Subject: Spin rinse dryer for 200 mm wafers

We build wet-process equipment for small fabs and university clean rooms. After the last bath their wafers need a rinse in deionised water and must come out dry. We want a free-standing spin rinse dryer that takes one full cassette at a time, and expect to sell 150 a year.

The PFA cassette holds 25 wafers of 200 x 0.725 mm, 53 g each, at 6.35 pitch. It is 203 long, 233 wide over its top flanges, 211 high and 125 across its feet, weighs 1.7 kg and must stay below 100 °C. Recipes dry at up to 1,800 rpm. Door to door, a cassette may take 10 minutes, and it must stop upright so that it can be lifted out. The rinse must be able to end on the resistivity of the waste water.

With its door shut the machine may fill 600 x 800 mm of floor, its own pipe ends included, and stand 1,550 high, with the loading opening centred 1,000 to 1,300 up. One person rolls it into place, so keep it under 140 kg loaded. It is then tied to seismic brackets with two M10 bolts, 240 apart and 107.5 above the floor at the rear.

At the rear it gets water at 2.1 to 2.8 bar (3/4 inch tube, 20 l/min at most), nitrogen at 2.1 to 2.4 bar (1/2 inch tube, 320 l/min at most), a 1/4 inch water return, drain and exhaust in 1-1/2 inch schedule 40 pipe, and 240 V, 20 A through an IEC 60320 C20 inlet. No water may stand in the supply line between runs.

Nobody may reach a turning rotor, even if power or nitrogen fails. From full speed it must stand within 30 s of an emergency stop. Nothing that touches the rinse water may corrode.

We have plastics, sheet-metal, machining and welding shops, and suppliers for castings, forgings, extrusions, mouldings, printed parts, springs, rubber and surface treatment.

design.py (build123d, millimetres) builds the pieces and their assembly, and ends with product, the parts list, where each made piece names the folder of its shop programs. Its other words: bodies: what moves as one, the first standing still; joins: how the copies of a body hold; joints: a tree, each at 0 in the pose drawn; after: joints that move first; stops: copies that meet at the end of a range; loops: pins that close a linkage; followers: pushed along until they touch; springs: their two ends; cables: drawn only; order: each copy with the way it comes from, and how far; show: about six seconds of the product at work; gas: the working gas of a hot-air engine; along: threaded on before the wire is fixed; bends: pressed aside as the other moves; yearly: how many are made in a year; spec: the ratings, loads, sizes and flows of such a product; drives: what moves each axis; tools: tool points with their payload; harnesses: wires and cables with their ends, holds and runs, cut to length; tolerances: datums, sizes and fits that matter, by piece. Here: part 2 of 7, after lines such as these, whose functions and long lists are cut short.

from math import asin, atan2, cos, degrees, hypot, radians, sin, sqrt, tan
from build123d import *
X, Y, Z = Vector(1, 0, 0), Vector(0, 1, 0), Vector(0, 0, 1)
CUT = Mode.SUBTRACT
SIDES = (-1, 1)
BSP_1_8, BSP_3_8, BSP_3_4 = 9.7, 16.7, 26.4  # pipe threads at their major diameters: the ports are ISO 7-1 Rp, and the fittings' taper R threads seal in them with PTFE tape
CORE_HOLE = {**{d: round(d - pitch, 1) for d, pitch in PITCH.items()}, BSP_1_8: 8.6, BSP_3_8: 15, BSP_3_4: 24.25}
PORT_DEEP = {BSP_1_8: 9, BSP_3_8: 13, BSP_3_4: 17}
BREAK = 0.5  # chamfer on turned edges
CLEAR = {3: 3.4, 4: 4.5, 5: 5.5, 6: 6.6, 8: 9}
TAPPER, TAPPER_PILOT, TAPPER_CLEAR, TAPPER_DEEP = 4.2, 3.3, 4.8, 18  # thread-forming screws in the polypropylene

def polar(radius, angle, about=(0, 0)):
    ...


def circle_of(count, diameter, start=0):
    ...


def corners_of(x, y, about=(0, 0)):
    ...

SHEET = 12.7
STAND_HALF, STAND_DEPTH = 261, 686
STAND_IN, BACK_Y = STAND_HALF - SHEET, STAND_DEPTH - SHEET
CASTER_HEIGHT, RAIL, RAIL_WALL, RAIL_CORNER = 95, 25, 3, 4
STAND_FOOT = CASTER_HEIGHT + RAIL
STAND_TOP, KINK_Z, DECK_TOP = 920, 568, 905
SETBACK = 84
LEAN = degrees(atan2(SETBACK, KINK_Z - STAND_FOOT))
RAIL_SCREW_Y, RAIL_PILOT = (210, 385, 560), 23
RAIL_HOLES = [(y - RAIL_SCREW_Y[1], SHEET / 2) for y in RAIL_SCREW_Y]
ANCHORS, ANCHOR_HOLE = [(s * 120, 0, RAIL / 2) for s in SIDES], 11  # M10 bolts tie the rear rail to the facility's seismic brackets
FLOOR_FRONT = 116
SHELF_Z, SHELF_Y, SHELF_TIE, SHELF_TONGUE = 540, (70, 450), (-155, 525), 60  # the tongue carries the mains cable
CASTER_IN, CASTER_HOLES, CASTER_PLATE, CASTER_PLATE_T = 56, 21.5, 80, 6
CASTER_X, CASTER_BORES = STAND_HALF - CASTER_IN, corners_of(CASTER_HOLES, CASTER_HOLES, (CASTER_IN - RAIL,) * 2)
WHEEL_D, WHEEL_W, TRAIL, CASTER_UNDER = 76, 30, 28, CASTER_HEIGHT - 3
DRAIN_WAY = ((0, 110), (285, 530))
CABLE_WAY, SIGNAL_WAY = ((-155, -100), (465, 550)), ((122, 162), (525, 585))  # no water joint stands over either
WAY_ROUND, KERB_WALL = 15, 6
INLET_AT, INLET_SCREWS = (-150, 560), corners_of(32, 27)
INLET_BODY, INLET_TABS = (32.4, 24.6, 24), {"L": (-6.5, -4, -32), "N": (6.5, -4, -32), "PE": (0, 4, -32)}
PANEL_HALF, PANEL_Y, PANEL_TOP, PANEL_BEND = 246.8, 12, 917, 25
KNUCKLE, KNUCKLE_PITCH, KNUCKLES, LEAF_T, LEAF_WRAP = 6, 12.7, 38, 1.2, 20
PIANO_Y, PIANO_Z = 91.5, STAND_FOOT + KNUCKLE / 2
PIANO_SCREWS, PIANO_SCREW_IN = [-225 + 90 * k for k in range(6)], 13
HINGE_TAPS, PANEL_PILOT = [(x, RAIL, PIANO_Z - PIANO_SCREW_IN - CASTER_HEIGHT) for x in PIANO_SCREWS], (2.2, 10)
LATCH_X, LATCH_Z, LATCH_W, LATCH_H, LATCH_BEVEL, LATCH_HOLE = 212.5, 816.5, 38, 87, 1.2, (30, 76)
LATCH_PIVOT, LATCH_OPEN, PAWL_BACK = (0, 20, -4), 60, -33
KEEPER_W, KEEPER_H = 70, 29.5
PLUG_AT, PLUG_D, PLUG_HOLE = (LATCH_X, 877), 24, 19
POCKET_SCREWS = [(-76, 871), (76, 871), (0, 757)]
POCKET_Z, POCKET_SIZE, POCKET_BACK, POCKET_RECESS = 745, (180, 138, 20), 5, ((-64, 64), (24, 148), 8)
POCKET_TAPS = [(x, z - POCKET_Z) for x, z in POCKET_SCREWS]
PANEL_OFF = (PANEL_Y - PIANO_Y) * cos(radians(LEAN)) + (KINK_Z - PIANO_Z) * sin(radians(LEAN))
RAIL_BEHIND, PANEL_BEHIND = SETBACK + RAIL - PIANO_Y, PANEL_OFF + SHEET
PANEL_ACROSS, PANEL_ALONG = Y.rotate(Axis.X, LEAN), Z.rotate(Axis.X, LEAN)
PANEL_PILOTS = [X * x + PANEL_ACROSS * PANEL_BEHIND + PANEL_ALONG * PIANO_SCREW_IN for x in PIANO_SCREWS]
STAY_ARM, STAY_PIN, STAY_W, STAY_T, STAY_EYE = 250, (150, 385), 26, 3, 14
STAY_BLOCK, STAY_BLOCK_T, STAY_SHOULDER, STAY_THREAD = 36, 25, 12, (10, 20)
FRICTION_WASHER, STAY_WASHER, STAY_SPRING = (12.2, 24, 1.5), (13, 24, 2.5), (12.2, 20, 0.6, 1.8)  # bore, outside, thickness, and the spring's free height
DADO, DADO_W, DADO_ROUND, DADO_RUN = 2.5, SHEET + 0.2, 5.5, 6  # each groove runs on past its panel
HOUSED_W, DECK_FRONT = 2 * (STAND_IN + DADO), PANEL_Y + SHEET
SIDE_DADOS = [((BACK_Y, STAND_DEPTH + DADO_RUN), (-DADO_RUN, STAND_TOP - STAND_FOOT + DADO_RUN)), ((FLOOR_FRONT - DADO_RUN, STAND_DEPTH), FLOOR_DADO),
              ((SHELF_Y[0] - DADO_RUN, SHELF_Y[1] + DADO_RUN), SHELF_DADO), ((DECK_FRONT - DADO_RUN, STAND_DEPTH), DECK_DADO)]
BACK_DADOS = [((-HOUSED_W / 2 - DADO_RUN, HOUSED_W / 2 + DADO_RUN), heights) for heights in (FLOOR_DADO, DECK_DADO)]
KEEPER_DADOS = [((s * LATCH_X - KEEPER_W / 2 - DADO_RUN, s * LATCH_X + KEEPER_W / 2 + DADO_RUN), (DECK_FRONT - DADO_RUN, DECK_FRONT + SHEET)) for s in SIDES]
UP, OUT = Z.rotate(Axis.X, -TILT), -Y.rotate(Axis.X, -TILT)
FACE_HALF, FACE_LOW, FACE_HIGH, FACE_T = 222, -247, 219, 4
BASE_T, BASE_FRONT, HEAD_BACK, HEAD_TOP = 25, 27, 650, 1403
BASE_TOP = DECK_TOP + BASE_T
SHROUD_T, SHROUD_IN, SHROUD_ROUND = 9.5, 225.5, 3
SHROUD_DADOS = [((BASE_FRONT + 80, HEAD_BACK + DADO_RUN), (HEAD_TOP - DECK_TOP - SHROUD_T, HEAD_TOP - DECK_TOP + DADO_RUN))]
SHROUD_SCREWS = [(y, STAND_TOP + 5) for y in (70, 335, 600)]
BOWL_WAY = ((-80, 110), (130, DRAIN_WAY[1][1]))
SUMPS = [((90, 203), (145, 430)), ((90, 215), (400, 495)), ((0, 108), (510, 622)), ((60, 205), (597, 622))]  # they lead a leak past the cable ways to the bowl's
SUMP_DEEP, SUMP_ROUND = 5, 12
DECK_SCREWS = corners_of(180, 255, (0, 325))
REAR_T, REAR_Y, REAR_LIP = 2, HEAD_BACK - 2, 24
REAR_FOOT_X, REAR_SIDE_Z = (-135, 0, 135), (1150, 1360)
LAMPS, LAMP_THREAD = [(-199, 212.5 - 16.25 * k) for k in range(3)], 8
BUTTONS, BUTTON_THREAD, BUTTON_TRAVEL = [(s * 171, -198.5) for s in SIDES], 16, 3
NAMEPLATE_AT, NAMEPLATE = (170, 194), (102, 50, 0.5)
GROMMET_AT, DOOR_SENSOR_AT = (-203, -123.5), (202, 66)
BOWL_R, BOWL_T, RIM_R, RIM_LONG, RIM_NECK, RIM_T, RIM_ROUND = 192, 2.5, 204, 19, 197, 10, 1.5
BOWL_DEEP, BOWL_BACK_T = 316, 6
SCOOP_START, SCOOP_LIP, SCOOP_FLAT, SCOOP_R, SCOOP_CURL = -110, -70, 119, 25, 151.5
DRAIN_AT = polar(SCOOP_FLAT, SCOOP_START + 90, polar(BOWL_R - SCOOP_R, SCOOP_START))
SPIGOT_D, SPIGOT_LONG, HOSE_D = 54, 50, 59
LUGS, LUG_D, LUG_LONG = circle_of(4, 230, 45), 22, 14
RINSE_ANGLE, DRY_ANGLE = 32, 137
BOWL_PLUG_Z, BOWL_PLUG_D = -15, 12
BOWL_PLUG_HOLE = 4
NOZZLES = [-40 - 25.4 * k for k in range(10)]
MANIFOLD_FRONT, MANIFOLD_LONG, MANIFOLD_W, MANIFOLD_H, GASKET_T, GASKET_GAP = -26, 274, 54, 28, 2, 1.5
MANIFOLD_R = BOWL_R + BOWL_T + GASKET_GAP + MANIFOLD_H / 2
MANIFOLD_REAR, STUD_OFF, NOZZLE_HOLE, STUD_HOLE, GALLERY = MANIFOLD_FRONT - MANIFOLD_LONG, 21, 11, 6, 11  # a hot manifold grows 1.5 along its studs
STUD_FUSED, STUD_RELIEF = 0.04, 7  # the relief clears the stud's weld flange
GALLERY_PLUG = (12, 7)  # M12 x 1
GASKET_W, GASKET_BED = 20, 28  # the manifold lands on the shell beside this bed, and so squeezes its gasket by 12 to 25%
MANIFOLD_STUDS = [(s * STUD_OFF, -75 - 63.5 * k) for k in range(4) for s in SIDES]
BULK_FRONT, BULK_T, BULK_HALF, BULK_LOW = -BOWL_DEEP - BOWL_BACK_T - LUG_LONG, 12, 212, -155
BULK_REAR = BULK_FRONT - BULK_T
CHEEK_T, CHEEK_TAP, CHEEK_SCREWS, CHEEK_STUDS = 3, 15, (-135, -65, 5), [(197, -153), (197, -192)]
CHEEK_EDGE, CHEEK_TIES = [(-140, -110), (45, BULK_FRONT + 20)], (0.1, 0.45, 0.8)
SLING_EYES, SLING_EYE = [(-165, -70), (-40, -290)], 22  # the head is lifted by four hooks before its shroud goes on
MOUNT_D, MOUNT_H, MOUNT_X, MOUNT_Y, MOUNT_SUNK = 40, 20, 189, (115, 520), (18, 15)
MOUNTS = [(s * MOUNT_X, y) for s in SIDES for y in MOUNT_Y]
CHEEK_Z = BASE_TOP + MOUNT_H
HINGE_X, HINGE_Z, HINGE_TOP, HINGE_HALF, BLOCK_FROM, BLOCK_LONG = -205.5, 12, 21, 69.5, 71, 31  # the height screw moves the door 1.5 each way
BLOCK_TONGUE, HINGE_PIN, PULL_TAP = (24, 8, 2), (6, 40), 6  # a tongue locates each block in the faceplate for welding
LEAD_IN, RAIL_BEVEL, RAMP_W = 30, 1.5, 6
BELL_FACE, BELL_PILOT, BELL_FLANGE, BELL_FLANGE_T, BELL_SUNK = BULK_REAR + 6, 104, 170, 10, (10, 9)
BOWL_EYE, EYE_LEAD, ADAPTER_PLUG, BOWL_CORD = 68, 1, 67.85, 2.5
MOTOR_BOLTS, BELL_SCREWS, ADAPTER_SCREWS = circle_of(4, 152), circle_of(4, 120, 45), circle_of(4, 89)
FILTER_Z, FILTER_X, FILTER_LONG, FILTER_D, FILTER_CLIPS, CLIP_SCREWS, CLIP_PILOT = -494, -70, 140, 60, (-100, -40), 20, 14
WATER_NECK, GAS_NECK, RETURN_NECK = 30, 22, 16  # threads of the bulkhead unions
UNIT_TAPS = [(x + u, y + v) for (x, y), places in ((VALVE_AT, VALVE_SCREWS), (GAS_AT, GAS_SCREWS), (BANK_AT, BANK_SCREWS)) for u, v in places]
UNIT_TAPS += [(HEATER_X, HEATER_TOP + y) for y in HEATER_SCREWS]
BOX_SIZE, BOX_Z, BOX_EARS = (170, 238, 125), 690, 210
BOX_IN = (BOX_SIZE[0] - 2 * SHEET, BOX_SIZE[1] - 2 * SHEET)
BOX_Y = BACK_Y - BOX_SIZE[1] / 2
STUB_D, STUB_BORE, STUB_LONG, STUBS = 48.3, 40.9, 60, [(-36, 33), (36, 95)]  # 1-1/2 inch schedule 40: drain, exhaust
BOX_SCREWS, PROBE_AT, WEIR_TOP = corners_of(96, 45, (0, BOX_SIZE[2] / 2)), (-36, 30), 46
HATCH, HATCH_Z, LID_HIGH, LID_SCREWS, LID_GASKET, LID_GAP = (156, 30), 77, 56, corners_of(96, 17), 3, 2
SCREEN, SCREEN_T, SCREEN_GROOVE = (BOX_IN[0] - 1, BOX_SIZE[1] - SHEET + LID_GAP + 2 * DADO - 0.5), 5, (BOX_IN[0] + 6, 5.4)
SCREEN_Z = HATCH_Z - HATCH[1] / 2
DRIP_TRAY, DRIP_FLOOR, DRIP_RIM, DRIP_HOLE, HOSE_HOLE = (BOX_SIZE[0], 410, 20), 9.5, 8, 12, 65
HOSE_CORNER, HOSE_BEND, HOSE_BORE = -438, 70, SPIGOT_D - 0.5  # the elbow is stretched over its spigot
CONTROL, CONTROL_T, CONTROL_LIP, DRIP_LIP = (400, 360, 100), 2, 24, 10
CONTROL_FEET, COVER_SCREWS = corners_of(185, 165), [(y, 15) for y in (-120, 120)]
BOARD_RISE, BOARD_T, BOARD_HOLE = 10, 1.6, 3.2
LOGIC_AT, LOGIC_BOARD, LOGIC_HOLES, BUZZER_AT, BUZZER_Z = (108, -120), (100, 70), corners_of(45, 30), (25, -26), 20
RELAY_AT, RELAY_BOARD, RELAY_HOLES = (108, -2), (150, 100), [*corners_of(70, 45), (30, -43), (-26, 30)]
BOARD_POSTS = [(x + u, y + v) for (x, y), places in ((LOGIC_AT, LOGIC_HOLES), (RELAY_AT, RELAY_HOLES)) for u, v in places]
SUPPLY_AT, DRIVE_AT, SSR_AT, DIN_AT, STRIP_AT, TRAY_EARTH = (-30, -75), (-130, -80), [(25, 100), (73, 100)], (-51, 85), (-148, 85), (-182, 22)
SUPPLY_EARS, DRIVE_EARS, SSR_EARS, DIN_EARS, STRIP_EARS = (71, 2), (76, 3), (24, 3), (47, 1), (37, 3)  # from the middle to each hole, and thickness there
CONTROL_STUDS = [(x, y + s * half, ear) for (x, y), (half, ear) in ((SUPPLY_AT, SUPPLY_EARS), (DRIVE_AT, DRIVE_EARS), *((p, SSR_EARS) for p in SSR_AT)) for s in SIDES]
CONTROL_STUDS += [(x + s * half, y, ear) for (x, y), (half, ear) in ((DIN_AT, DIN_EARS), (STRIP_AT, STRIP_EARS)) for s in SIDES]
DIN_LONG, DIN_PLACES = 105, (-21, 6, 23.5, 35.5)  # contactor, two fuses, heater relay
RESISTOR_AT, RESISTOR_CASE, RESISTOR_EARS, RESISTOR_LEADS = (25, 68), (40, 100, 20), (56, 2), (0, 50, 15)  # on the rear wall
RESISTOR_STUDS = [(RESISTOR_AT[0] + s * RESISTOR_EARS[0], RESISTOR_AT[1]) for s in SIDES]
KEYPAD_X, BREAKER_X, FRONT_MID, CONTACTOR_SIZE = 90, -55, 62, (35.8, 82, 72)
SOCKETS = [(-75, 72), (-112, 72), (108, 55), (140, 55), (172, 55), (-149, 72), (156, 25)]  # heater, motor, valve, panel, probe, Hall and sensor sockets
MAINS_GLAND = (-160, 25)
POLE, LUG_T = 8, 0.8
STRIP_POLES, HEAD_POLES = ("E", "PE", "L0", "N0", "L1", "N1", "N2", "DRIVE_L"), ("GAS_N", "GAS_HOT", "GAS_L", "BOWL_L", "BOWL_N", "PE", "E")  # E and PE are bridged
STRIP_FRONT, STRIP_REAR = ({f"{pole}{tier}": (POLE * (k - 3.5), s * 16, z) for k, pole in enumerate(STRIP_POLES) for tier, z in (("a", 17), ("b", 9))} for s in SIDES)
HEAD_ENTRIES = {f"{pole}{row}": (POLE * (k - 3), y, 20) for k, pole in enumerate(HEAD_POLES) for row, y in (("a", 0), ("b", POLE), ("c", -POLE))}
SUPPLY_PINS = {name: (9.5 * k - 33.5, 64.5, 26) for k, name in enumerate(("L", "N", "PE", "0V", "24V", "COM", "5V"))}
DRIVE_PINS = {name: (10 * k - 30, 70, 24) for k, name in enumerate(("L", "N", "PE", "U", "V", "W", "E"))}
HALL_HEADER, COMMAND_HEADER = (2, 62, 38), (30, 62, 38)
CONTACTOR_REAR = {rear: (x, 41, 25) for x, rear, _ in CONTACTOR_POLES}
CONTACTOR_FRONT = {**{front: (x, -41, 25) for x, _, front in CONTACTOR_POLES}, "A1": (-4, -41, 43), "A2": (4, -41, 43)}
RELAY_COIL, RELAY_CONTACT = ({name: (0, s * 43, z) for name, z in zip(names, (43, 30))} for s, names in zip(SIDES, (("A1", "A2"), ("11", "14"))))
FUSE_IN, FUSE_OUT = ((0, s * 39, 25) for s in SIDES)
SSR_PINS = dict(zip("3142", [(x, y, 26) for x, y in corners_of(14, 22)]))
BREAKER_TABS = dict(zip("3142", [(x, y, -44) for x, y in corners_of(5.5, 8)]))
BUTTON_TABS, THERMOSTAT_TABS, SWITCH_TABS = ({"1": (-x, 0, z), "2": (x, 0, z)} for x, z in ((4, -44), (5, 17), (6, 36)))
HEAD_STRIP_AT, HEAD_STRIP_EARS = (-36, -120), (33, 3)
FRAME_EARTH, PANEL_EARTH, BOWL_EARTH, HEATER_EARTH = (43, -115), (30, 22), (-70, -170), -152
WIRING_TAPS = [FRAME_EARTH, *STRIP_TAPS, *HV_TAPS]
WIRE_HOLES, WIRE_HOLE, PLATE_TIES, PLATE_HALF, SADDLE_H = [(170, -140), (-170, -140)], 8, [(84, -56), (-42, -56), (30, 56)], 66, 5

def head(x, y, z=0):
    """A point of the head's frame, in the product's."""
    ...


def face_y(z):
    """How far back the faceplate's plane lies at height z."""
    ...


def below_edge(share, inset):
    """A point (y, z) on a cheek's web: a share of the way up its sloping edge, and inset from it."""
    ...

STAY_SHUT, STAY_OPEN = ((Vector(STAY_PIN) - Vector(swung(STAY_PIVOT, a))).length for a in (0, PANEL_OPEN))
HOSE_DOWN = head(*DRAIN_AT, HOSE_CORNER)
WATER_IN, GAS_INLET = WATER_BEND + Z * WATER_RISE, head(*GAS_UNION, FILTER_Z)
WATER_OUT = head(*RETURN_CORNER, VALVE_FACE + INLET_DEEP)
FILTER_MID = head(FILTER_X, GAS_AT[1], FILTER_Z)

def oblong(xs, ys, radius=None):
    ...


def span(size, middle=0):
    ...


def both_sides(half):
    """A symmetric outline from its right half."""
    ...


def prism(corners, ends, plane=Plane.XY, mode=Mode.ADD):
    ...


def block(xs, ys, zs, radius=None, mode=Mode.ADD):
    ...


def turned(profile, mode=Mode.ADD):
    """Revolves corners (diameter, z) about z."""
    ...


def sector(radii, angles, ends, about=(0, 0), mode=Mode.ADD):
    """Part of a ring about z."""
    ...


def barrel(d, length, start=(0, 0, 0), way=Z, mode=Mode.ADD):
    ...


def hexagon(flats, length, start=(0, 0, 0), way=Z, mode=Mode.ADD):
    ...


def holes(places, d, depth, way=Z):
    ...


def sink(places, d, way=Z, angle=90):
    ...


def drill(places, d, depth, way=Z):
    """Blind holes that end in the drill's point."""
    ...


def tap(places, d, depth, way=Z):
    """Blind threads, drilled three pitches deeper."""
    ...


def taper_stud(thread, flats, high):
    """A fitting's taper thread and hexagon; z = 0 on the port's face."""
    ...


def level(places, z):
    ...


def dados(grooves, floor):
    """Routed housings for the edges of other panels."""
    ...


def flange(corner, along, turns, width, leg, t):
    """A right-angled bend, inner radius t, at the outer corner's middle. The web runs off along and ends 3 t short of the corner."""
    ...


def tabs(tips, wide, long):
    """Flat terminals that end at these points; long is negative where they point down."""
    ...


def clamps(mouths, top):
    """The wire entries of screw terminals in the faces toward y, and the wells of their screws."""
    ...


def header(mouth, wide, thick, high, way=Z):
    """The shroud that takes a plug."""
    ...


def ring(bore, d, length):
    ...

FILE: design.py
def bent_tube(points, d, wall, radius):
    """A tube through corner points, with its origin at the first; without a wall it is solid."""
    points = [Vector(p) - Vector(points[0]) for p in points]
    with BuildPart() as part:
        with BuildLine() as path:
            FilletPolyline(*points, radius=radius)
        with BuildSketch(Plane(origin=points[0], z_dir=points[1])):
            Circle(d / 2)
            if wall:
                Circle(d / 2 - wall, mode=CUT)
        sweep(path=path.line)
    return part.part


# ---- Stand

def mitred_rail(length):
    """Square tube along x, its outer face at y = 0."""
    prism(oblong((0, RAIL), (0, RAIL), RAIL_CORNER), span(length), Plane.YZ)
    prism(oblong(span(RAIL - 2 * RAIL_WALL, RAIL / 2), span(RAIL - 2 * RAIL_WALL, RAIL / 2), RAIL_CORNER - RAIL_WALL), span(length), Plane.YZ, CUT)
    prism(both_sides([(length / 2, 0), (length / 2 - RAIL, RAIL)]), (0, RAIL), mode=Mode.INTERSECT)


def make_front_rail():
    with BuildPart() as part:
        mitred_rail(2 * STAND_HALF)
        holes(HINGE_TAPS, 3, RAIL_WALL, -Y)
    return part.part


def make_rear_rail():
    with BuildPart() as part:
        mitred_rail(2 * STAND_HALF)
        holes(ANCHORS, ANCHOR_HOLE, RAIL, Y)
    return part.part


def make_side_rail():
    with BuildPart() as part:
        mitred_rail(STAND_DEPTH - SETBACK)
        holes(RAIL_HOLES, TAPPER_CLEAR, RAIL)
    return part.part


def make_caster_plate():
    """Its origin lies in the frame's inner corner."""
    with BuildPart() as part:
        prism([(0, 0), (CASTER_PLATE, 0), (CASTER_PLATE, CASTER_PLATE, 25), (0, CASTER_PLATE)], (0, CASTER_PLATE_T))
        holes(CASTER_BORES, CLEAR[6], CASTER_PLATE_T)
    return part.part


def make_caster_top():
    with BuildPart() as part:
        block(span(62), span(62), (CASTER_UNDER, CASTER_HEIGHT), 6)
        turned([(0, 84), (40, 84), (46, 86), (46, CASTER_UNDER), (0, CASTER_UNDER)])
        turned([(0, 78.5), (16, 78.5), (16, 80.4), (10, 80.4), (10, 84), (0, 84)])
        holes(level(corners_of(CASTER_HOLES, CASTER_HOLES), CASTER_HEIGHT), CLEAR[6], 3, -Z)
    return part.part


def make_caster_fork():
    axle, half = WHEEL_D / 2, WHEEL_W / 2 + 3
    with BuildPart() as part:
        prism([(21, 83.9), (-TRAIL - 18, 83.9, 6), (-TRAIL - 34, 71), (-TRAIL - 12, axle - 10, 8), (-TRAIL + 10, axle - 10, 8), (21, 72)], (-half, half), Plane.YZ)
        prism([(25, 80.5), (-TRAIL - 17, 80.5), (-TRAIL - axle, 63), (-TRAIL - axle, 0), (25, 0)], span(WHEEL_W + 0.6), Plane.YZ, CUT)
        holes([(0, 0, 80)], 10.2, 4)
        barrel(8, 2 * half, (-half, -TRAIL, axle), X)
        hexagon(13, 8, (half, -TRAIL, axle), X)
        block((-half - 3, -half), span(76, -TRAIL), span(14, axle + 2))  # brake pedal
        for s in SIDES:
            block((-half - 18, -half - 1), span(28, -TRAIL + s * 30), (axle + 7, axle + 9), 5)
    return part.part


def make_caster_wheel():
    with BuildPart() as part:
        turned([(8.2, -WHEEL_W / 2), (WHEEL_D, -WHEEL_W / 2, 6), (WHEEL_D, WHEEL_W / 2, 6), (8.2, WHEEL_W / 2)])
    return part.part


def make_left_stand_side():
    high = STAND_TOP - STAND_FOOT
    with BuildPart() as part:
        prism([(SETBACK, 0), (STAND_DEPTH, 0), (STAND_DEPTH, high), (0, high), (0, KINK_Z - STAND_FOOT)], (0, SHEET))
        dados(SIDE_DADOS, SHEET - DADO)
        drill([(y, 0, SHEET / 2) for y in RAIL_SCREW_Y], TAPPER_PILOT, RAIL_PILOT, Y)
    return part.part


def make_right_stand_side():
    with BuildPart() as part:
        mirror(make_left_stand_side(), Plane.XY.offset(SHEET / 2))
    return part.part


def make_stand_back():
    box = lambda places: [(DRAIN_AT[0] + x, BOX_Z + z - STAND_FOOT) for x, z in places]
    x, y = INLET_AT[0], INLET_AT[1] - STAND_FOOT
    with BuildPart() as part:
        block(span(HOUSED_W), (0, STAND_TOP - STAND_FOOT), (0, SHEET))
        dados(BACK_DADOS, SHEET - DADO)
        holes(box(STUBS), STUB_D + 8, SHEET)
        holes(box(BOX_SCREWS), TAPPER_CLEAR, SHEET)
        block(span(46, x), span(50, y), (0, SHEET), 6, CUT)
        holes([(x + u, y + v) for u, v in INLET_SCREWS], TAPPER_PILOT, SHEET)
        with BuildSketch():
            with Locations((0, 130)), GridLocations(130, 24, 3, 4):
                SlotOverall(100, 8)
        extrude(amount=SHEET, mode=CUT)
    return part.part


def make_stand_floor():
    with BuildPart() as part:
        block(span(HOUSED_W), (0, BACK_Y + DADO - FLOOR_FRONT), (0, SHEET))
    return part.part


def make_shelf():
    half, rear, tip = HOUSED_W / 2, (SHELF_Y[1] - SHELF_Y[0]) / 2, SHELF_TIE[1] + 15 - sum(SHELF_Y) / 2
    left, right = span(SHELF_TONGUE, SHELF_TIE[0])
    with BuildPart() as part:
        prism([(-half, -rear), (half, -rear), (half, rear), (right, rear, 15), (right, tip, 15), (left, tip, 15), (left, rear, 15), (-half, rear)], (0, SHEET))
        holes(CONTROL_FEET, TAPPER_PILOT, SHEET)
    return part.part


def make_deck():
    with BuildPart() as part:
        block(span(HOUSED_W), (DECK_FRONT, BACK_Y + DADO), (0, SHEET))
        dados(KEEPER_DADOS, 0)
        for way in (DRAIN_WAY, CABLE_WAY, SIGNAL_WAY):
            block(*way, (0, SHEET), WAY_ROUND, CUT)
        holes(DECK_SCREWS, TAPPER_CLEAR, SHEET)
    return part.part


def make_latch_keeper():
    with BuildPart() as part:
        block(span(KEEPER_W), (0, KEEPER_H), (0, SHEET))
    return part.part


def make_stay_block():
    with BuildPart() as part:
        block(span(STAY_BLOCK), span(STAY_BLOCK), (0, STAY_BLOCK_T))
        holes([(0, 0)], STAY_THREAD[0], STAY_BLOCK_T)
    return part.part


def make_panel_stay():
    with BuildPart() as part:
        with BuildSketch():
            SlotCenterPoint((STAY_OPEN / 2, 0), (0, 0), STAY_W)
            Circle(STAY_EYE / 2, mode=CUT)
            SlotCenterPoint(((STAY_SHUT + STAY_OPEN) / 2 - 3, 0), (STAY_OPEN - 0.15, 0), STAY_SHOULDER + 0.3, mode=CUT)
        extrude(amount=STAY_T)
    return part.part


def make_stay_spring():
    """Presses the friction washers on the stay, which then holds the panel wherever it is let go."""
    bore, d, thick, high = STAY_SPRING
    with BuildPart() as part:
        turned([(d, 0), (d, thick), (bore, high), (bore, high - thick)])
    return part.part


def on_panel(places):
    """Places (x, height) on the service panel's face, in its coordinates."""
    return [(x, PANEL_Y - PIANO_Y, z - PIANO_Z) for x, z in places]


def make_service_panel():
    """Bent hot at the kink; its origin lies on the hinge's axis."""
    front, top, kink = PANEL_Y - PIANO_Y, PANEL_TOP - PIANO_Z, KINK_Z - PIANO_Z
    foot = PANEL_ACROSS * PANEL_OFF + PANEL_ALONG * (KNUCKLE / 2)
    heel = foot + PANEL_ACROSS * SHEET
    with BuildPart() as part:
        prism([(foot.Y, foot.Z), (heel.Y, heel.Z), (front + SHEET, kink + SHEET * tan(radians(LEAN / 2)), PANEL_BEND), (front + SHEET, top),
               (front, top), (front, kink, PANEL_BEND + SHEET)], span(2 * PANEL_HALF), Plane.YZ)
        for s in SIDES:
            prism(oblong(span(LATCH_HOLE[0] + 0.2, s * LATCH_X), span(LATCH_HOLE[1] + 0.2, LATCH_Z - PIANO_Z), 3), (-front - SHEET, -front), Plane.XZ, CUT)
        holes(on_panel(POCKET_SCREWS), CLEAR[4], SHEET, Y)
        holes(on_panel([PLUG_AT]), PLUG_HOLE, SHEET, Y)
        drill(PANEL_PILOTS, *PANEL_PILOT, -PANEL_ACROSS)
    return part.part


def piano_leaf(first, side, wide):
    """One leaf along +y, under or over the axis, with every second knuckle; it wraps round what it is screwed to."""
    length, zs = KNUCKLES * KNUCKLE_PITCH, sorted((side * KNUCKLE / 2, side * (KNUCKLE / 2 - LEAF_T)))
    block(span(length), (KNUCKLE / 2 + 0.3, wide + LEAF_T), zs)
    block(span(length - KNUCKLE_PITCH), (wide, wide + LEAF_T), sorted((side * KNUCKLE / 2, side * LEAF_WRAP)))
    for k in range(first, KNUCKLES, 2):
        x = k * KNUCKLE_PITCH - length / 2 + 0.15
        barrel(KNUCKLE - 0.2, KNUCKLE_PITCH - 0.3, (x, 0, 0), X)
        block((x, x + KNUCKLE_PITCH - 0.3), (0.5, KNUCKLE), [z - side * 0.2 for z in zs])
    holes([(x, wide, side * PIANO_SCREW_IN) for x in PIANO_SCREWS], CLEAR[3], LEAF_T, Y)
    return length


def make_piano_hinge():
    with BuildPart() as part:
        length = piano_leaf(0, -1, RAIL_BEHIND)
        barrel(3, length, (-length / 2, 0, 0), X)
    return part.part


def make_piano_hinge_leaf():
    with BuildPart() as part:
        length = piano_leaf(1, 1, PANEL_BEHIND)
        holes([(-length / 2, 0, 0)], 3.15, length, X)
    return part.part


def make_latch_housing():
    with BuildPart() as part:
        block(span(LATCH_W), span(LATCH_H), (0, 4.5), 5)
        chamfer(part.edges().group_by(Axis.Z)[-1], LATCH_BEVEL)
        block(span(LATCH_W), (-LATCH_H / 2, 10.5), (1.5, 4.5), mode=CUT)
        block(span(LATCH_HOLE[0]), span(LATCH_HOLE[1]), (-18, 0), 3)
        prism(both_sides([(LATCH_HOLE[0] / 2, -17), (LATCH_HOLE[0] / 2 + 0.7, -SHEET - 0.05)]), span(30), Plane.XZ)  # barbs
        block(span(26), span(72), (-16, 4.5), 2, CUT)
        block(span(12), (-8.25, 30), (-18, -16), mode=CUT)
        holes([(-14.5, *LATCH_PIVOT[1:])], 4.15, 29, X)
    return part.part


def make_latch_lever():
    with BuildPart() as part:
        prism(both_sides([(LATCH_W / 2, -LATCH_H / 2, 5), (LATCH_W / 2, 9), (9.5, 9), (9.5, 28.5, 1.5)]), (1.5, 4.5))
        chamfer(part.edges().group_by(Axis.Z)[-1].filter_by_position(Axis.Y, -LATCH_H, 0), LATCH_BEVEL)
        block(span(19), span(10, LATCH_PIVOT[1]), (LATCH_PIVOT[2], 1.5))
        barrel(10, 25.6, (-12.8, *LATCH_PIVOT[1:]), X)
        barrel(4, 28.6, (-14.3, *LATCH_PIVOT[1:]), X)
        block(span(10), (LATCH_PIVOT[1] - 2, LATCH_PIVOT[1] + 6), (PAWL_BACK, LATCH_PIVOT[2]))
        holes([(0, LATCH_PIVOT[1] + 2, PAWL_BACK)], 4, 9)
    return part.part


def make_latch_pawl():
    with BuildPart() as part:
        block(span(10), (-4, 40), (-3, 0), 3)
        barrel(9, -PAWL_BACK - 2 * SHEET, (0, 33, 0))
        holes([(0, 0)], CLEAR[4], 3, -Z)
    return part.part


def make_blanking_plug():
    with BuildPart() as part:
        turned([(0, 1), (PLUG_D - 1, 1), (PLUG_D, 0), (PLUG_HOLE - 1, 0), (PLUG_HOLE - 1, -10), (PLUG_HOLE - 3, -10), (PLUG_HOLE - 3, -1), (0, -1)])
        for z in (-7, -9):
            turned([(PLUG_HOLE - 2, z - 1), (PLUG_HOLE + 0.6, z - 0.3), (PLUG_HOLE + 0.6, z + 0.5), (PLUG_HOLE - 2, z + 0.5)])  # ribs
        with BuildSketch(Plane.XY.offset(-1)), PolarLocations(PLUG_HOLE / 2, 8):
            Rectangle(6, 2)
        extrude(amount=-10, mode=CUT)  # slits between its fingers
    return part.part


def make_card_pocket():
    wide, high, deep = POCKET_SIZE
    with BuildPart() as part:
        block(span(wide), (0, high), (0, deep), 8)
        prism(oblong(*POCKET_RECESS), (POCKET_BACK, deep), mode=CUT)
        holes(POCKET_TAPS, 4, deep)
    return part.part


def make_inlet_plate():
    with BuildPart() as part:
        block(span(80), span(70), (0, REAR_T), 5)
        block(span(INLET_BODY[0] + 0.2), span(INLET_BODY[1] + 0.2), (0, REAR_T), 1.1, CUT)  # IEC 60320 C20
        holes(INLET_SCREWS, TAPPER_CLEAR, REAR_T)
    return part.part


def snap_in(wide, high, deep, wall):
    """The bezel, body and barbs of a unit that snaps into a panel."""
    block(span(wide + 4), span(high + 4), (0, 3), 2)
    block(span(wide), span(high), (-deep, 0), 1)
    prism(both_sides([(wide / 2, -wall - 5), (wide / 2 + 0.7, -wall - 0.05)]), span(10), Plane.XZ)


def make_mains_inlet():
    with BuildPart() as part:
        snap_in(*INLET_BODY, REAR_T)
        block(span(29), span(21), (-17, 3), 3, CUT)
        for x, y, z in INLET_TABS.values():
            block(span(5, x), span(2, y), (-INLET_BODY[2], -3))
        tabs(INLET_TABS, 6.3, -8)
    return part.part


def make_inlet_boot():
    wide, high, _ = INLET_BODY
    with BuildPart() as part:
        block(span(wide + 3), span(high + 3), (-72, -10), 2.5)
        chamfer(part.edges().group_by(Axis.Z)[0], 2)
        block(span(wide - 1.7), span(high - 1.4), (-69, -10), 1, CUT)  # stretched on by a twentieth
        holes([(0, 0, -72)], 10, 3)
    return part.part


# ---- Drain

def panel(wide, long):
    with BuildPart() as part:
        block(span(wide), (0, long), (0, SHEET))
    return part.part


def screen_groove(y):
    """In the face z = SHEET of a panel that stands across the screen's end."""
    with BuildSketch() as sketch:
        with Locations((0, y + SCREEN_T / 2)):
            SlotOverall(*SCREEN_GROOVE)
    return Plane.XY.offset(SHEET - DADO) * sketch.sketch


def make_drain_box_floor():
    return panel(*BOX_IN)


def make_drain_box_side():
    return panel(BOX_IN[1], BOX_SIZE[2])


def make_drain_probe_side():
    with BuildPart() as part:
        add(make_drain_box_side())
        holes([PROBE_AT], BSP_3_4, SHEET)
    return part.part


def make_drain_weir():
    """The water falls into a well that keeps the probe covered, and spills over the weir to the drain; the gas leaves by the upper stub."""
    return panel(BOX_IN[0], WEIR_TOP - SHEET)


def make_drain_box_back():
    with BuildPart() as part:
        add(panel(BOX_EARS, BOX_SIZE[2]))
        holes(STUBS, STUB_D + 0.2, SHEET)
        holes(BOX_SCREWS, TAPPER_PILOT, SHEET)
        extrude(screen_groove(SCREEN_Z), amount=DADO, mode=CUT)
    return part.part


def make_drain_box_front():
    with BuildPart() as part:
        add(panel(BOX_EARS, BOX_SIZE[2]))
        block(span(HATCH[0]), span(HATCH[1], HATCH_Z), (0, SHEET), DADO_ROUND, CUT)
        holes([(x, HATCH_Z + y) for x, y in LID_SCREWS], 6, SHEET)
    return part.part


def make_drip_tray():
    """Roofs the drain box, and reaches forward under the deck's opening: what leaks or weeps in the head runs into the box."""
    wide, long, high = DRIP_TRAY
    rear = BOX_SIZE[1] / 2
    with BuildPart() as part:
        block(span(wide), (rear - long, rear), (0, high))
        block(span(wide - 2 * DRIP_RIM), (rear - long + DRIP_RIM, 2 * DRIP_HOLE), (DRIP_FLOOR, high), SUMP_ROUND, CUT)
        holes([(0, HOSE_DOWN.Y - BOX_Y)], HOSE_HOLE, DRIP_FLOOR)
        holes([(0, 0)], DRIP_HOLE, DRIP_FLOOR)
    return part.part


def make_drain_lid():
    """Shuts the hatch in the box's front, and draws the screen out like a drawer."""
    with BuildPart() as part:
        block(span(BOX_EARS), span(LID_HIGH), (0, SHEET), 5)
        holes(LID_SCREWS, CLEAR[6], SHEET)
        extrude(screen_groove(SCREEN_Z - HATCH_Z), amount=DADO, mode=CUT)
    return part.part


def make_lid_gasket():
    with BuildPart() as part:
        block(span(BOX_EARS), span(LID_HIGH), (0, LID_GASKET), 5)
        block(span(HATCH[0]), span(HATCH[1] + 2), (0, LID_GASKET), DADO_ROUND, CUT)
        holes(LID_SCREWS, CLEAR[6], LID_GASKET)
    return part.part


def make_lid_screw():
    """DIN 653."""
    with BuildPart() as part:
        turned([(0, -25), (6, -25, -BREAK), (6, 0), (24, 0, -BREAK), (24, 5, -BREAK), (0, 5)])
    return part.part


def make_drain_screen():
    """Lies level under the hose, on the hatch's sill and in a groove of the back, and catches the chips of a broken wafer."""
    with BuildPart() as part:
        with BuildSketch():
            with Locations((0, SCREEN[1] / 2)):
                Rectangle(*SCREEN)
                with GridLocations(10, 100, 13, 2):
                    SlotOverall(88, 4, rotation=90, mode=CUT)
        extrude(amount=SCREEN_T)
    return part.part


def make_drain_stub():
    return ring(STUB_BORE, STUB_D, STUB_LONG)


def make_resistivity_probe():
    with BuildPart() as part:
        turned([(0, -70), (13, -70), (13, 0), (22, 0), (22, 45), (8, 50), (0, 50)])
        taper_stud(BSP_3_4, 30, 10)
    return part.part


HOSE_PATH = [head(*DRAIN_AT, BULK_FRONT - 4), HOSE_DOWN, Vector(HOSE_DOWN.X, HOSE_DOWN.Y, BOX_Z + BOX_SIZE[2] - 12)]


def make_drain_hose():
    """An elbow, cured in this shape: its bend carries no strain and keeps the full bore."""
    return bent_tube(HOSE_PATH, HOSE_D, (HOSE_D - HOSE_BORE) / 2, HOSE_BEND)


def make_hose_clamp():
    with BuildPart() as part:
        barrel(HOSE_D + 1.6, 12)
        barrel(9, 24, (HOSE_D / 2 + 4.6, -12, 6), Y)
        holes([(0, 0)], HOSE_D, 12)
    return part.part


# ---- Controller

def make_controller_tray():
    (wide, deep, high), t = CONTROL, CONTROL_T
    with BuildPart() as part:
        block(span(wide - 6 * t), span(deep - 6 * t), (0, t))
        for s in SIDES:
            flange((0, s * deep / 2, 0), Y * -s, Z, wide - 6 * t, high, t)
            flange((s * wide / 2, 0, 0), X * -s, Z, deep - 6 * t, CONTROL_LIP, t)
        holes([(-wide / 2, *p) for p in COVER_SCREWS], 5.4, wide, X)
        holes(CONTROL_FEET, TAPPER_CLEAR, t)
        holes(BOARD_POSTS, 4.2, t)
        holes(level([*CONTROL_STUDS, TRAY_EARTH], 0), 4, t)
        holes([(x, deep / 2, z) for x, z in RESISTOR_STUDS], 4, t, -Y)
        holes([(x, deep / 2, z) for x, z in (*SOCKETS, MAINS_GLAND)], 16.3, t, -Y)
        holes([(LOGIC_AT[0] + BUZZER_AT[0] + x, -deep / 2, BUZZER_Z + z) for x, z in ((0, 0), *circle_of(6, 13))], 4, t, Y)
        for x, size in ((BREAKER_X, (22.2, 30.2)), (KEYPAD_X, (24, 12))):
            prism(oblong(span(size[0], x), span(size[1], FRONT_MID), 1), (deep / 2 - t, deep / 2), Plane.XZ, CUT)
    return part.part


def make_controller_cover():
    """A closed roof, whose lips shed a leak from the head outside the tray's walls. Its origin lies on its top face."""
    (wide, deep, high), t = CONTROL, CONTROL_T
    with BuildPart() as part:
        block(span(wide - 4 * t), span(deep - 2 * t), (-t, 0))
        for s in SIDES:
            flange((s * (wide / 2 + t), 0, 0), X * -s, -Z, deep - 2 * t, high, t)
            flange((0, s * (deep / 2 + 2 * t), 0), Y * -s, -Z, wide - 4 * t, DRIP_LIP, t)
        holes([(-wide, y, z - high - t) for y, z in COVER_SCREWS], CLEAR[4], 2 * wide, X)
        with BuildSketch(Plane.YZ):
            with Locations((0, -45)), GridLocations(14, 0, 15, 1):
                SlotOverall(44, 4, rotation=90)
        extrude(amount=wide, both=True, mode=CUT)
    return part.part


def bare_board(size, places):
    with BuildPart() as part:
        block(span(size[0]), span(size[1]), (0, BOARD_T))
        holes(places, BOARD_HOLE, BOARD_T)
    return part.part


def make_logic_board():
    return bare_board(LOGIC_BOARD, LOGIC_HOLES)


def make_relay_board():
    return bare_board(RELAY_BOARD, RELAY_HOLES)


def eared_case(wide, long, high, half, ear):
    """A unit's case on a foot with a hole at each end."""
    block(span(wide), span(2 * half + 10), (0, ear))
    block(span(wide), span(long), (ear, high), 2)
    holes([(0, s * half) for s in SIDES], CLEAR[4], ear)


def make_power_supply():
    with BuildPart() as part:
        eared_case(98, 129, 38, *SUPPLY_EARS)
        block((-40, 30), (50, 64.5), (32, 38), mode=CUT)  # terminal ledge
        clamps(SUPPLY_PINS.values(), 32)
    return part.part


def make_motor_drive():
    with BuildPart() as part:
        eared_case(90, 140, 62, *DRIVE_EARS)
        for k in range(7):
            block(span(6, 12 * k - 36), (-70, 48), (46, 62), mode=CUT)  # fins
        block(span(90), (54, 70), (30, 62), mode=CUT)  # terminal ledge
        holes(DRIVE_PINS.values(), 4, 8, -Y)
        header(HALL_HEADER, 19.8, 11, 8)
        header(COMMAND_HEADER, 23.6, 11, 8)
    return part.part

def make_solid_state_relay():
    half, ear = SSR_EARS
    with BuildPart() as part:
        block(span(45), span(58), (0, 23), 2)
        for s in SIDES:
            block(span(13), span(14, s * half), (ear, 23), mode=CUT)
        holes([(0, s * half) for s in SIDES], CLEAR[4], ear)
        for seat in SSR_PINS.values():
            barrel(8, 3, seat, -Z)
    return part.part


def make_din_rail():
    """EN 60715, 35 x 7.5."""
    with BuildPart() as part:
        prism(both_sides([(13.5, 0), (13.5, 6.5), (17.5, 6.5), (17.5, 7.5), (12.5, 7.5), (12.5, 1)]), span(DIN_LONG), Plane.YZ)
        holes([(s * DIN_EARS[0], 0) for s in SIDES], CLEAR[4], DIN_EARS[1])
    return part.part


def din_module(wide, long, high, mouths):
    with BuildPart() as part:
        prism(both_sides([(17.55, 7.5), (17.55, 6.45), (17, 6.45), (17.6, 4), (long / 2, 4), (long / 2, 0.7 * high), (long / 4, 0.7 * high), (long / 4, high)]), span(wide), Plane.YZ)
        clamps(mouths, 0.7 * high)
    return part.part


def make_contactor():
    return din_module(*CONTACTOR_SIZE, [*CONTACTOR_REAR.values(), *CONTACTOR_FRONT.values()])


def make_fuse_holder():
    return din_module(17.3, 78, 68, [FUSE_IN, FUSE_OUT])


def make_heater_relay():
    return din_module(6.2, 86, 76, [*RELAY_COIL.values(), *RELAY_CONTACT.values()])


def make_braking_resistor():
    with BuildPart() as part:
        eared_case(*RESISTOR_CASE, *RESISTOR_EARS)
    return part.part


def terminal_row(poles, long, high, half, ear):
    """Spring-clamp terminals side by side, on a foot with a hole at each end."""
    block(span(2 * half + 10), span(16), (0, ear), 2)
    for k in range(poles):
        block(span(POLE - 0.4, POLE * (k - (poles - 1) / 2)), span(long), (0, high))
    holes([(s * half, 0) for s in SIDES], CLEAR[4], ear)


def make_mains_terminals():
    with BuildPart() as part:
        terminal_row(len(STRIP_POLES), 32, 24, *STRIP_EARS)
        holes(STRIP_FRONT.values(), 4.5, 10, Y)
        holes(STRIP_REAR.values(), 4.5, 10, -Y)
    return part.part


def make_heater_terminals():
    with BuildPart() as part:
        terminal_row(len(HEAD_POLES), 28, 20, *HEAD_STRIP_EARS)
        holes(HEAD_ENTRIES.values(), 4, 10, -Z)
    return part.part


def make_tie_mount():
    """The bundle lies along x on its bridge."""
    with BuildPart() as part:
        block(span(19), span(19), (0, 1.5), 2)
        block(span(10), span(6), (1.5, SADDLE_H))
        block(span(5), span(6), (1.5, SADDLE_H - 1.5), mode=CUT)
    return part.part


def panel_socket(d):
    """A round socket whose M16 x 1.5 neck goes through the wall."""
    with BuildPart() as part:
        turned([(0, -15), (11, -15), (11, -9), (16, -9), (16, 0), (d, 0), (d, 14), (d - 2.4, 14), (d - 2.4, 4), (d - 5, 4), (d - 5, 14), (0, 14)])
        hexagon(20, 3)
    return part.part


def make_keypad():
    with BuildPart() as part:
        block(span(200), span(60), (0, 1.2), 4)
        block((-90, -10), (-5, 20), (1.2, 1.8), 1)
        for k in range(8):
            block(span(16, 14 + 22 * (k % 4)), span(16, 22 * (k // 4) - 11), (1.2, 1.8), 3)
    return part.part


def make_rocker_breaker():
    with BuildPart() as part:
        snap_in(22, 30, 36, CONTROL_T)
        prism([(-12, 3), (12, 3), (12, 8), (0, 5), (-12, 4)], span(17), Plane.YZ)
        tabs(BREAKER_TABS, 6.3, -8)
    return part.part


# ---- Head cabinet

def make_head_base():
    with BuildPart() as part:
        block(span(2 * SHROUD_IN), (BASE_FRONT, HEAD_BACK), (0, BASE_T))
        for way in (BOWL_WAY, CABLE_WAY, SIGNAL_WAY):
            block(*way, (0, BASE_T), WAY_ROUND, CUT)
        for sump in SUMPS:
            block(*sump, (BASE_T - SUMP_DEEP, BASE_T), SUMP_ROUND, CUT)
        holes(MOUNTS, CLEAR[8], BASE_T)
        holes(MOUNTS, *MOUNT_SUNK)
        holes([*DECK_SCREWS, *((x, REAR_Y - 15) for x in REAR_FOOT_X)], TAPPER_PILOT, BASE_T)
        for s in SIDES:
            drill([(s * SHROUD_IN, y, z - DECK_TOP) for y, z in SHROUD_SCREWS], TAPPER_PILOT, TAPPER_DEEP, X * -s)
    return part.part


def make_cable_kerb():
    """Welded round the signal cables' way, on the wet side of the head."""
    with BuildPart() as part:
        block(*((low - KERB_WALL, high + KERB_WALL) for low, high in SIGNAL_WAY), (0, SHEET), WAY_ROUND + KERB_WALL)
        block(*SIGNAL_WAY, (0, SHEET), WAY_ROUND, CUT)
    return part.part


def make_left_shroud_side():
    high = HEAD_TOP - DECK_TOP
    with BuildPart() as part:
        prism([(face_y(DECK_TOP + 1), 1), (HEAD_BACK, 1), (HEAD_BACK, high), (face_y(HEAD_TOP), high)], (0, SHROUD_T))
        fillet(part.edges().filter_by(Axis.X).group_by(Axis.Y)[-1].sort_by(Axis.Z)[0], SHROUD_ROUND)
        holes([(y, z - DECK_TOP) for y, z in (*SHROUD_SCREWS, *((REAR_Y - 15, z) for z in REAR_SIDE_Z))], TAPPER_CLEAR, SHROUD_T)
        dados(SHROUD_DADOS, SHROUD_T - DADO)
    return part.part


def make_right_shroud_side():
    with BuildPart() as part:
        mirror(make_left_shroud_side(), Plane.XY.offset(SHROUD_T / 2))
    return part.part


def make_shroud_top():
    with BuildPart() as part:
        block(span(2 * (SHROUD_IN + DADO)), (face_y(HEAD_TOP) - HEAD_BACK, 0), (0, SHROUD_T))
    return part.part


def make_rear_panel():
    """z = 0 is its outer face, y = 0 its foot."""
    high, t = HEAD_TOP - SHROUD_T - BASE_TOP - 1, REAR_T
    with BuildPart() as part:
        block(span(2 * SHROUD_IN - 6 * t), (3 * t, high), (0, t))
        flange((0, 0, 0), Y, Z, 2 * SHROUD_IN - 6 * t, REAR_LIP, t)
        for s in SIDES:
            flange((s * SHROUD_IN, (high + 3 * t) / 2, 0), X * -s, Z, high - 3 * t, REAR_LIP, t)
        holes([(x, 0, 15) for x in REAR_FOOT_X], TAPPER_CLEAR, t, Y)
        holes([(-SHROUD_IN, z - BASE_TOP, 15) for z in REAR_SIDE_Z], 5.4, 2 * SHROUD_IN, X)
        for line, neck in ((WATER_IN, WATER_NECK), (GAS_INLET, GAS_NECK), (WATER_OUT, RETURN_NECK)):
            holes([(line.X, line.Z - BASE_TOP)], neck + 0.5, t)
        holes([PANEL_EARTH], 4, t)
        holes([(x, FILTER_MID.Z - BASE_TOP + s * CLIP_SCREWS) for x in FILTER_CLIPS for s in SIDES], TAPPER_CLEAR, t)
        with BuildSketch():
            for middle, columns, rows in (((-45, 84), 2, 6), ((0, high - 45), 3, 4)):
                with Locations(middle), GridLocations(90, 14, columns, rows):
                    SlotOverall(70, 5)
        extrude(amount=t, mode=CUT)
    return part.part


def make_shock_mount():
    with BuildPart() as part:
        barrel(MOUNT_D, MOUNT_H)
        barrel(8, 16, (0, 0, MOUNT_H))
        holes([(0, 0)], 8, 9)
    return part.part


def make_right_cheek():
    """x = 0 is the web's inner face, z = 0 the foot's underside."""
    t, foot, front = CHEEK_T, (85, 550), (-205, CHEEK_EDGE[0][0])
    spot = lambda y, z: head(0, y, z) - Z * CHEEK_Z
    web = [spot(front[0], -FACE_T - 3 * t), spot(front[1], -FACE_T - 3 * t), *(spot(*p) for p in CHEEK_EDGE), spot(CHEEK_EDGE[1][0], BULK_REAR - 8)]
    with BuildPart() as part:
        prism([(foot[0], 3 * t), *((p.Y, p.Z) for p in web), (foot[1], 35), (foot[1], 3 * t)], (0, t), Plane.YZ)
        flange((t, sum(foot) / 2, 0), Z, -X, foot[1] - foot[0], 46, t)
        flange(spot(sum(front) / 2, -FACE_T) + X * t, -OUT, -X, front[1] - front[0], 28, t)
        holes([(MOUNT_X - BULK_HALF, y) for y in MOUNT_Y], CLEAR[8], t)
        holes([spot(y, -FACE_T) + X * (x - BULK_HALF) for x, y in CHEEK_STUDS], STUD_RELIEF, t, -OUT)
        holes([spot(y, BULK_FRONT - BULK_T / 2) for y in CHEEK_SCREWS], 7, t, X)
        holes([spot(*below_edge(share, 12)) for share in CHEEK_TIES], 6, t, X)
        holes([spot(*p) for p in SLING_EYES], SLING_EYE, t, X)
    return part.part


def make_left_cheek():
    with BuildPart() as part:
        mirror(make_right_cheek(), Plane.YZ)
    return part.part


def make_bulkhead():
    """z = 0 is its rear face."""
    with BuildPart() as part:
        prism(both_sides([(BULK_HALF, BULK_LOW, 5), (BULK_HALF, 55, 10), (130, 95, 15), (130, 222, 10)]), (0, BULK_T))
        holes([(0, 0)], BELL_PILOT, BULK_T)
        holes(LUGS, CLEAR[8], BULK_T)
        holes(MOTOR_BOLTS, 6, BULK_T)
        holes(UNIT_TAPS, 5, BULK_T)
        holes(WIRING_TAPS, 4, BULK_T)
        holes(WIRE_HOLES, WIRE_HOLE, BULK_T)
        for s in SIDES:
            tap([(s * BULK_HALF, y, BULK_T / 2) for y in CHEEK_SCREWS], 6, CHEEK_TAP, X * -s)
    return part.part


def make_faceplate():
    with BuildPart() as part:
        block(span(2 * FACE_HALF), (FACE_LOW, FACE_HIGH), (0, FACE_T), 1.5)
        holes([(0, 0)], 2 * RIM_R + 0.2, FACE_T)
        holes(LAMPS, LAMP_THREAD + 0.2, FACE_T)
        holes(BUTTONS, BUTTON_THREAD + 0.2, FACE_T)
        holes([GROMMET_AT], 6.4, FACE_T)
        holes([DOOR_SENSOR_AT], 5, FACE_T)
        with BuildSketch():
            with Locations(*[(HINGE_X, s * (BLOCK_FROM + BLOCK_LONG / 2)) for s in SIDES]):
                SlotOverall(BLOCK_TONGUE[0] + 0.1, BLOCK_TONGUE[1] + 0.1, rotation=90)
        extrude(amount=FACE_T, mode=CUT)
    return part.part


def make_nameplate():
    with BuildPart() as part:
        block(span(NAMEPLATE[0]), span(NAMEPLATE[1]), (0, NAMEPLATE[2]), 2.5)
    return part.part


def make_lamp():
    with BuildPart() as part:
        turned([(0, -28), (6.5, -28), (6.5, -14), (LAMP_THREAD, -14), (LAMP_THREAD, 0), (11, 0), (11, 1.5), (8.5, 2.5), (8, 7, 2.5), (0, 7)])
    return part.part


def make_button_body():
    with BuildPart() as part:
        turned([(0, -38), (15, -38), (15, -16), (BUTTON_THREAD, -16), (BUTTON_THREAD, 0), (24, 0), (24, 6, 1), (20.8, 6), (20.8, 1), (8.2, 1), (8.2, -6),
                (11, -6), (11, -13), (0, -13)])
        tabs(BUTTON_TABS, 2.8, -6)
    return part.part


def make_button_cap():
    with BuildPart() as part:
        turned([(0, -8), (10.6, -8), (10.6, -6), (8, -6), (8, 1 + BUTTON_TRAVEL), (20.4, 1 + BUTTON_TRAVEL), (20.4, 7, 1), (0, 7)])
    return part.part


def grommet(bore, hole, wall):
    with BuildPart() as part:
        turned([(bore, 2), (hole + 3.1, 2, 1.2), (hole + 3.1, 0), (hole, 0), (hole, -wall), (hole + 1.2, -wall), (hole - 0.4, -wall - 2), (bore, -wall - 2)])
    return part.part


# ---- Bowl

def make_bowl_rim():
    with BuildPart() as part:
        turned([(2 * BOWL_R, 0, RIM_ROUND), (2 * RIM_R, 0), (2 * RIM_R, -RIM_T), (2 * RIM_NECK, -RIM_T, -1), (2 * RIM_NECK, -RIM_LONG), (2 * BOWL_R, -RIM_LONG)])
        holes([(0, 0, BOWL_PLUG_Z)], BOWL_PLUG_HOLE, RIM_R, Vector(polar(1, DRY_ANGLE)))
    return part.part


def make_bowl_plug():
    """Blanks a spare port ahead of the drying nozzles. z = 0 on the bowl's wall."""
    stem, wall = BOWL_PLUG_HOLE + 0.5, RIM_NECK - BOWL_R
    with BuildPart() as part:
        turned([(0, 0.8), (BOWL_PLUG_D, 0.8, 0.6), (BOWL_PLUG_D, 0), (stem, 0), (stem, -wall), (stem + 1, -wall), (stem - 2, -wall - 3), (0, -wall - 3)])
    return part.part


def make_bowl_shell():
    """z = 0 at the bowl's back wall."""
    with BuildPart() as part:
        sector((BOWL_R, BOWL_R + BOWL_T), (SCOOP_LIP, SCOOP_START + 360), (0, BOWL_DEEP - RIM_LONG))
        for angle in (RINSE_ANGLE, DRY_ANGLE):
            holes([(*polar(BOWL_R - 1, angle), BOWL_DEEP + z) for z in NOZZLES], NOZZLE_HOLE, BOWL_T + 2, Vector(polar(1, angle)))
    return part.part


def make_bowl_trough():
    """Leaves the shell on a tangent, so that the swirl throws the water in. Its origin lies on the axis of the curl."""
    ends = (0, BOWL_DEEP - RIM_LONG)
    with BuildPart() as part:
        block((SCOOP_R, SCOOP_R + BOWL_T), (-SCOOP_FLAT, 0), ends)
        sector((SCOOP_R, SCOOP_R + BOWL_T), (0, SCOOP_CURL), ends)
    return part.part


def trough_end():
    """The outline that covers the trough's end, with a land for the weld."""
    reach = SCOOP_R + RIM_NECK - BOWL_R
    with BuildSketch() as sketch:
        Polygon((0, 0), polar(RIM_NECK, SCOOP_START), polar(reach, SCOOP_START, DRAIN_AT), DRAIN_AT, align=None)
        with Locations(DRAIN_AT):
            Circle(reach)
    return sketch.sketch


def make_trough_cap():
    with BuildPart() as part:
        sector((RIM_NECK + 0.1, 237), (SCOOP_START - 2, SCOOP_LIP + 7), (0, BOWL_T))
    return part.part


def make_bowl_back():
    with BuildPart() as part:
        barrel(2 * RIM_NECK, BOWL_BACK_T)
        extrude(trough_end(), amount=BOWL_BACK_T)
        holes([(0, 0)], BOWL_EYE, BOWL_BACK_T)
        sink([(0, 0)], BOWL_EYE + 2 * EYE_LEAD * tan(radians(LEAD_IN)), angle=2 * LEAD_IN)
        holes([DRAIN_AT], 2 * SCOOP_R, BOWL_BACK_T)
    return part.part


def make_drain_spigot():
    return ring(2 * SCOOP_R, SPIGOT_D, SPIGOT_LONG)


def make_bowl_lug():
    return ring(8, LUG_D, LUG_LONG)


def make_spray_manifold():
    """Its origin lies in the gallery's mouth; x points away from the bowl."""
    with BuildPart() as part:
        block((-MANIFOLD_H / 2 - 4, MANIFOLD_H / 2), span(MANIFOLD_W), (0, MANIFOLD_LONG))
        holes([(-MANIFOLD_R, 0)], 2 * (BOWL_R + BOWL_T), MANIFOLD_LONG)
        block((-MANIFOLD_H, -MANIFOLD_H / 2), span(GASKET_BED), (0, MANIFOLD_LONG), mode=CUT)
        tap([(0, 0, 0)], BSP_3_8, PORT_DEEP[BSP_3_8])
        holes([(0, 0, 0)], GALLERY, MANIFOLD_LONG)
        holes([(0, 0, MANIFOLD_LONG)], *GALLERY_PLUG, -Z)
        holes([(-MANIFOLD_H / 2 - 1, 0, z - MANIFOLD_REAR) for z in NOZZLES], BSP_1_8, 8, X)
        holes([(0, 0, z - MANIFOLD_REAR) for z in NOZZLES], CORE_HOLE[BSP_1_8], MANIFOLD_H / 2, -X)
        holes([(-MANIFOLD_H, y, z - MANIFOLD_REAR) for y, z in MANIFOLD_STUDS], STUD_HOLE, 2 * MANIFOLD_H, X)
        holes([(-MANIFOLD_H, y, z - MANIFOLD_REAR) for y, z in MANIFOLD_STUDS], STUD_RELIEF, MANIFOLD_H / 2, X)
    return part.part
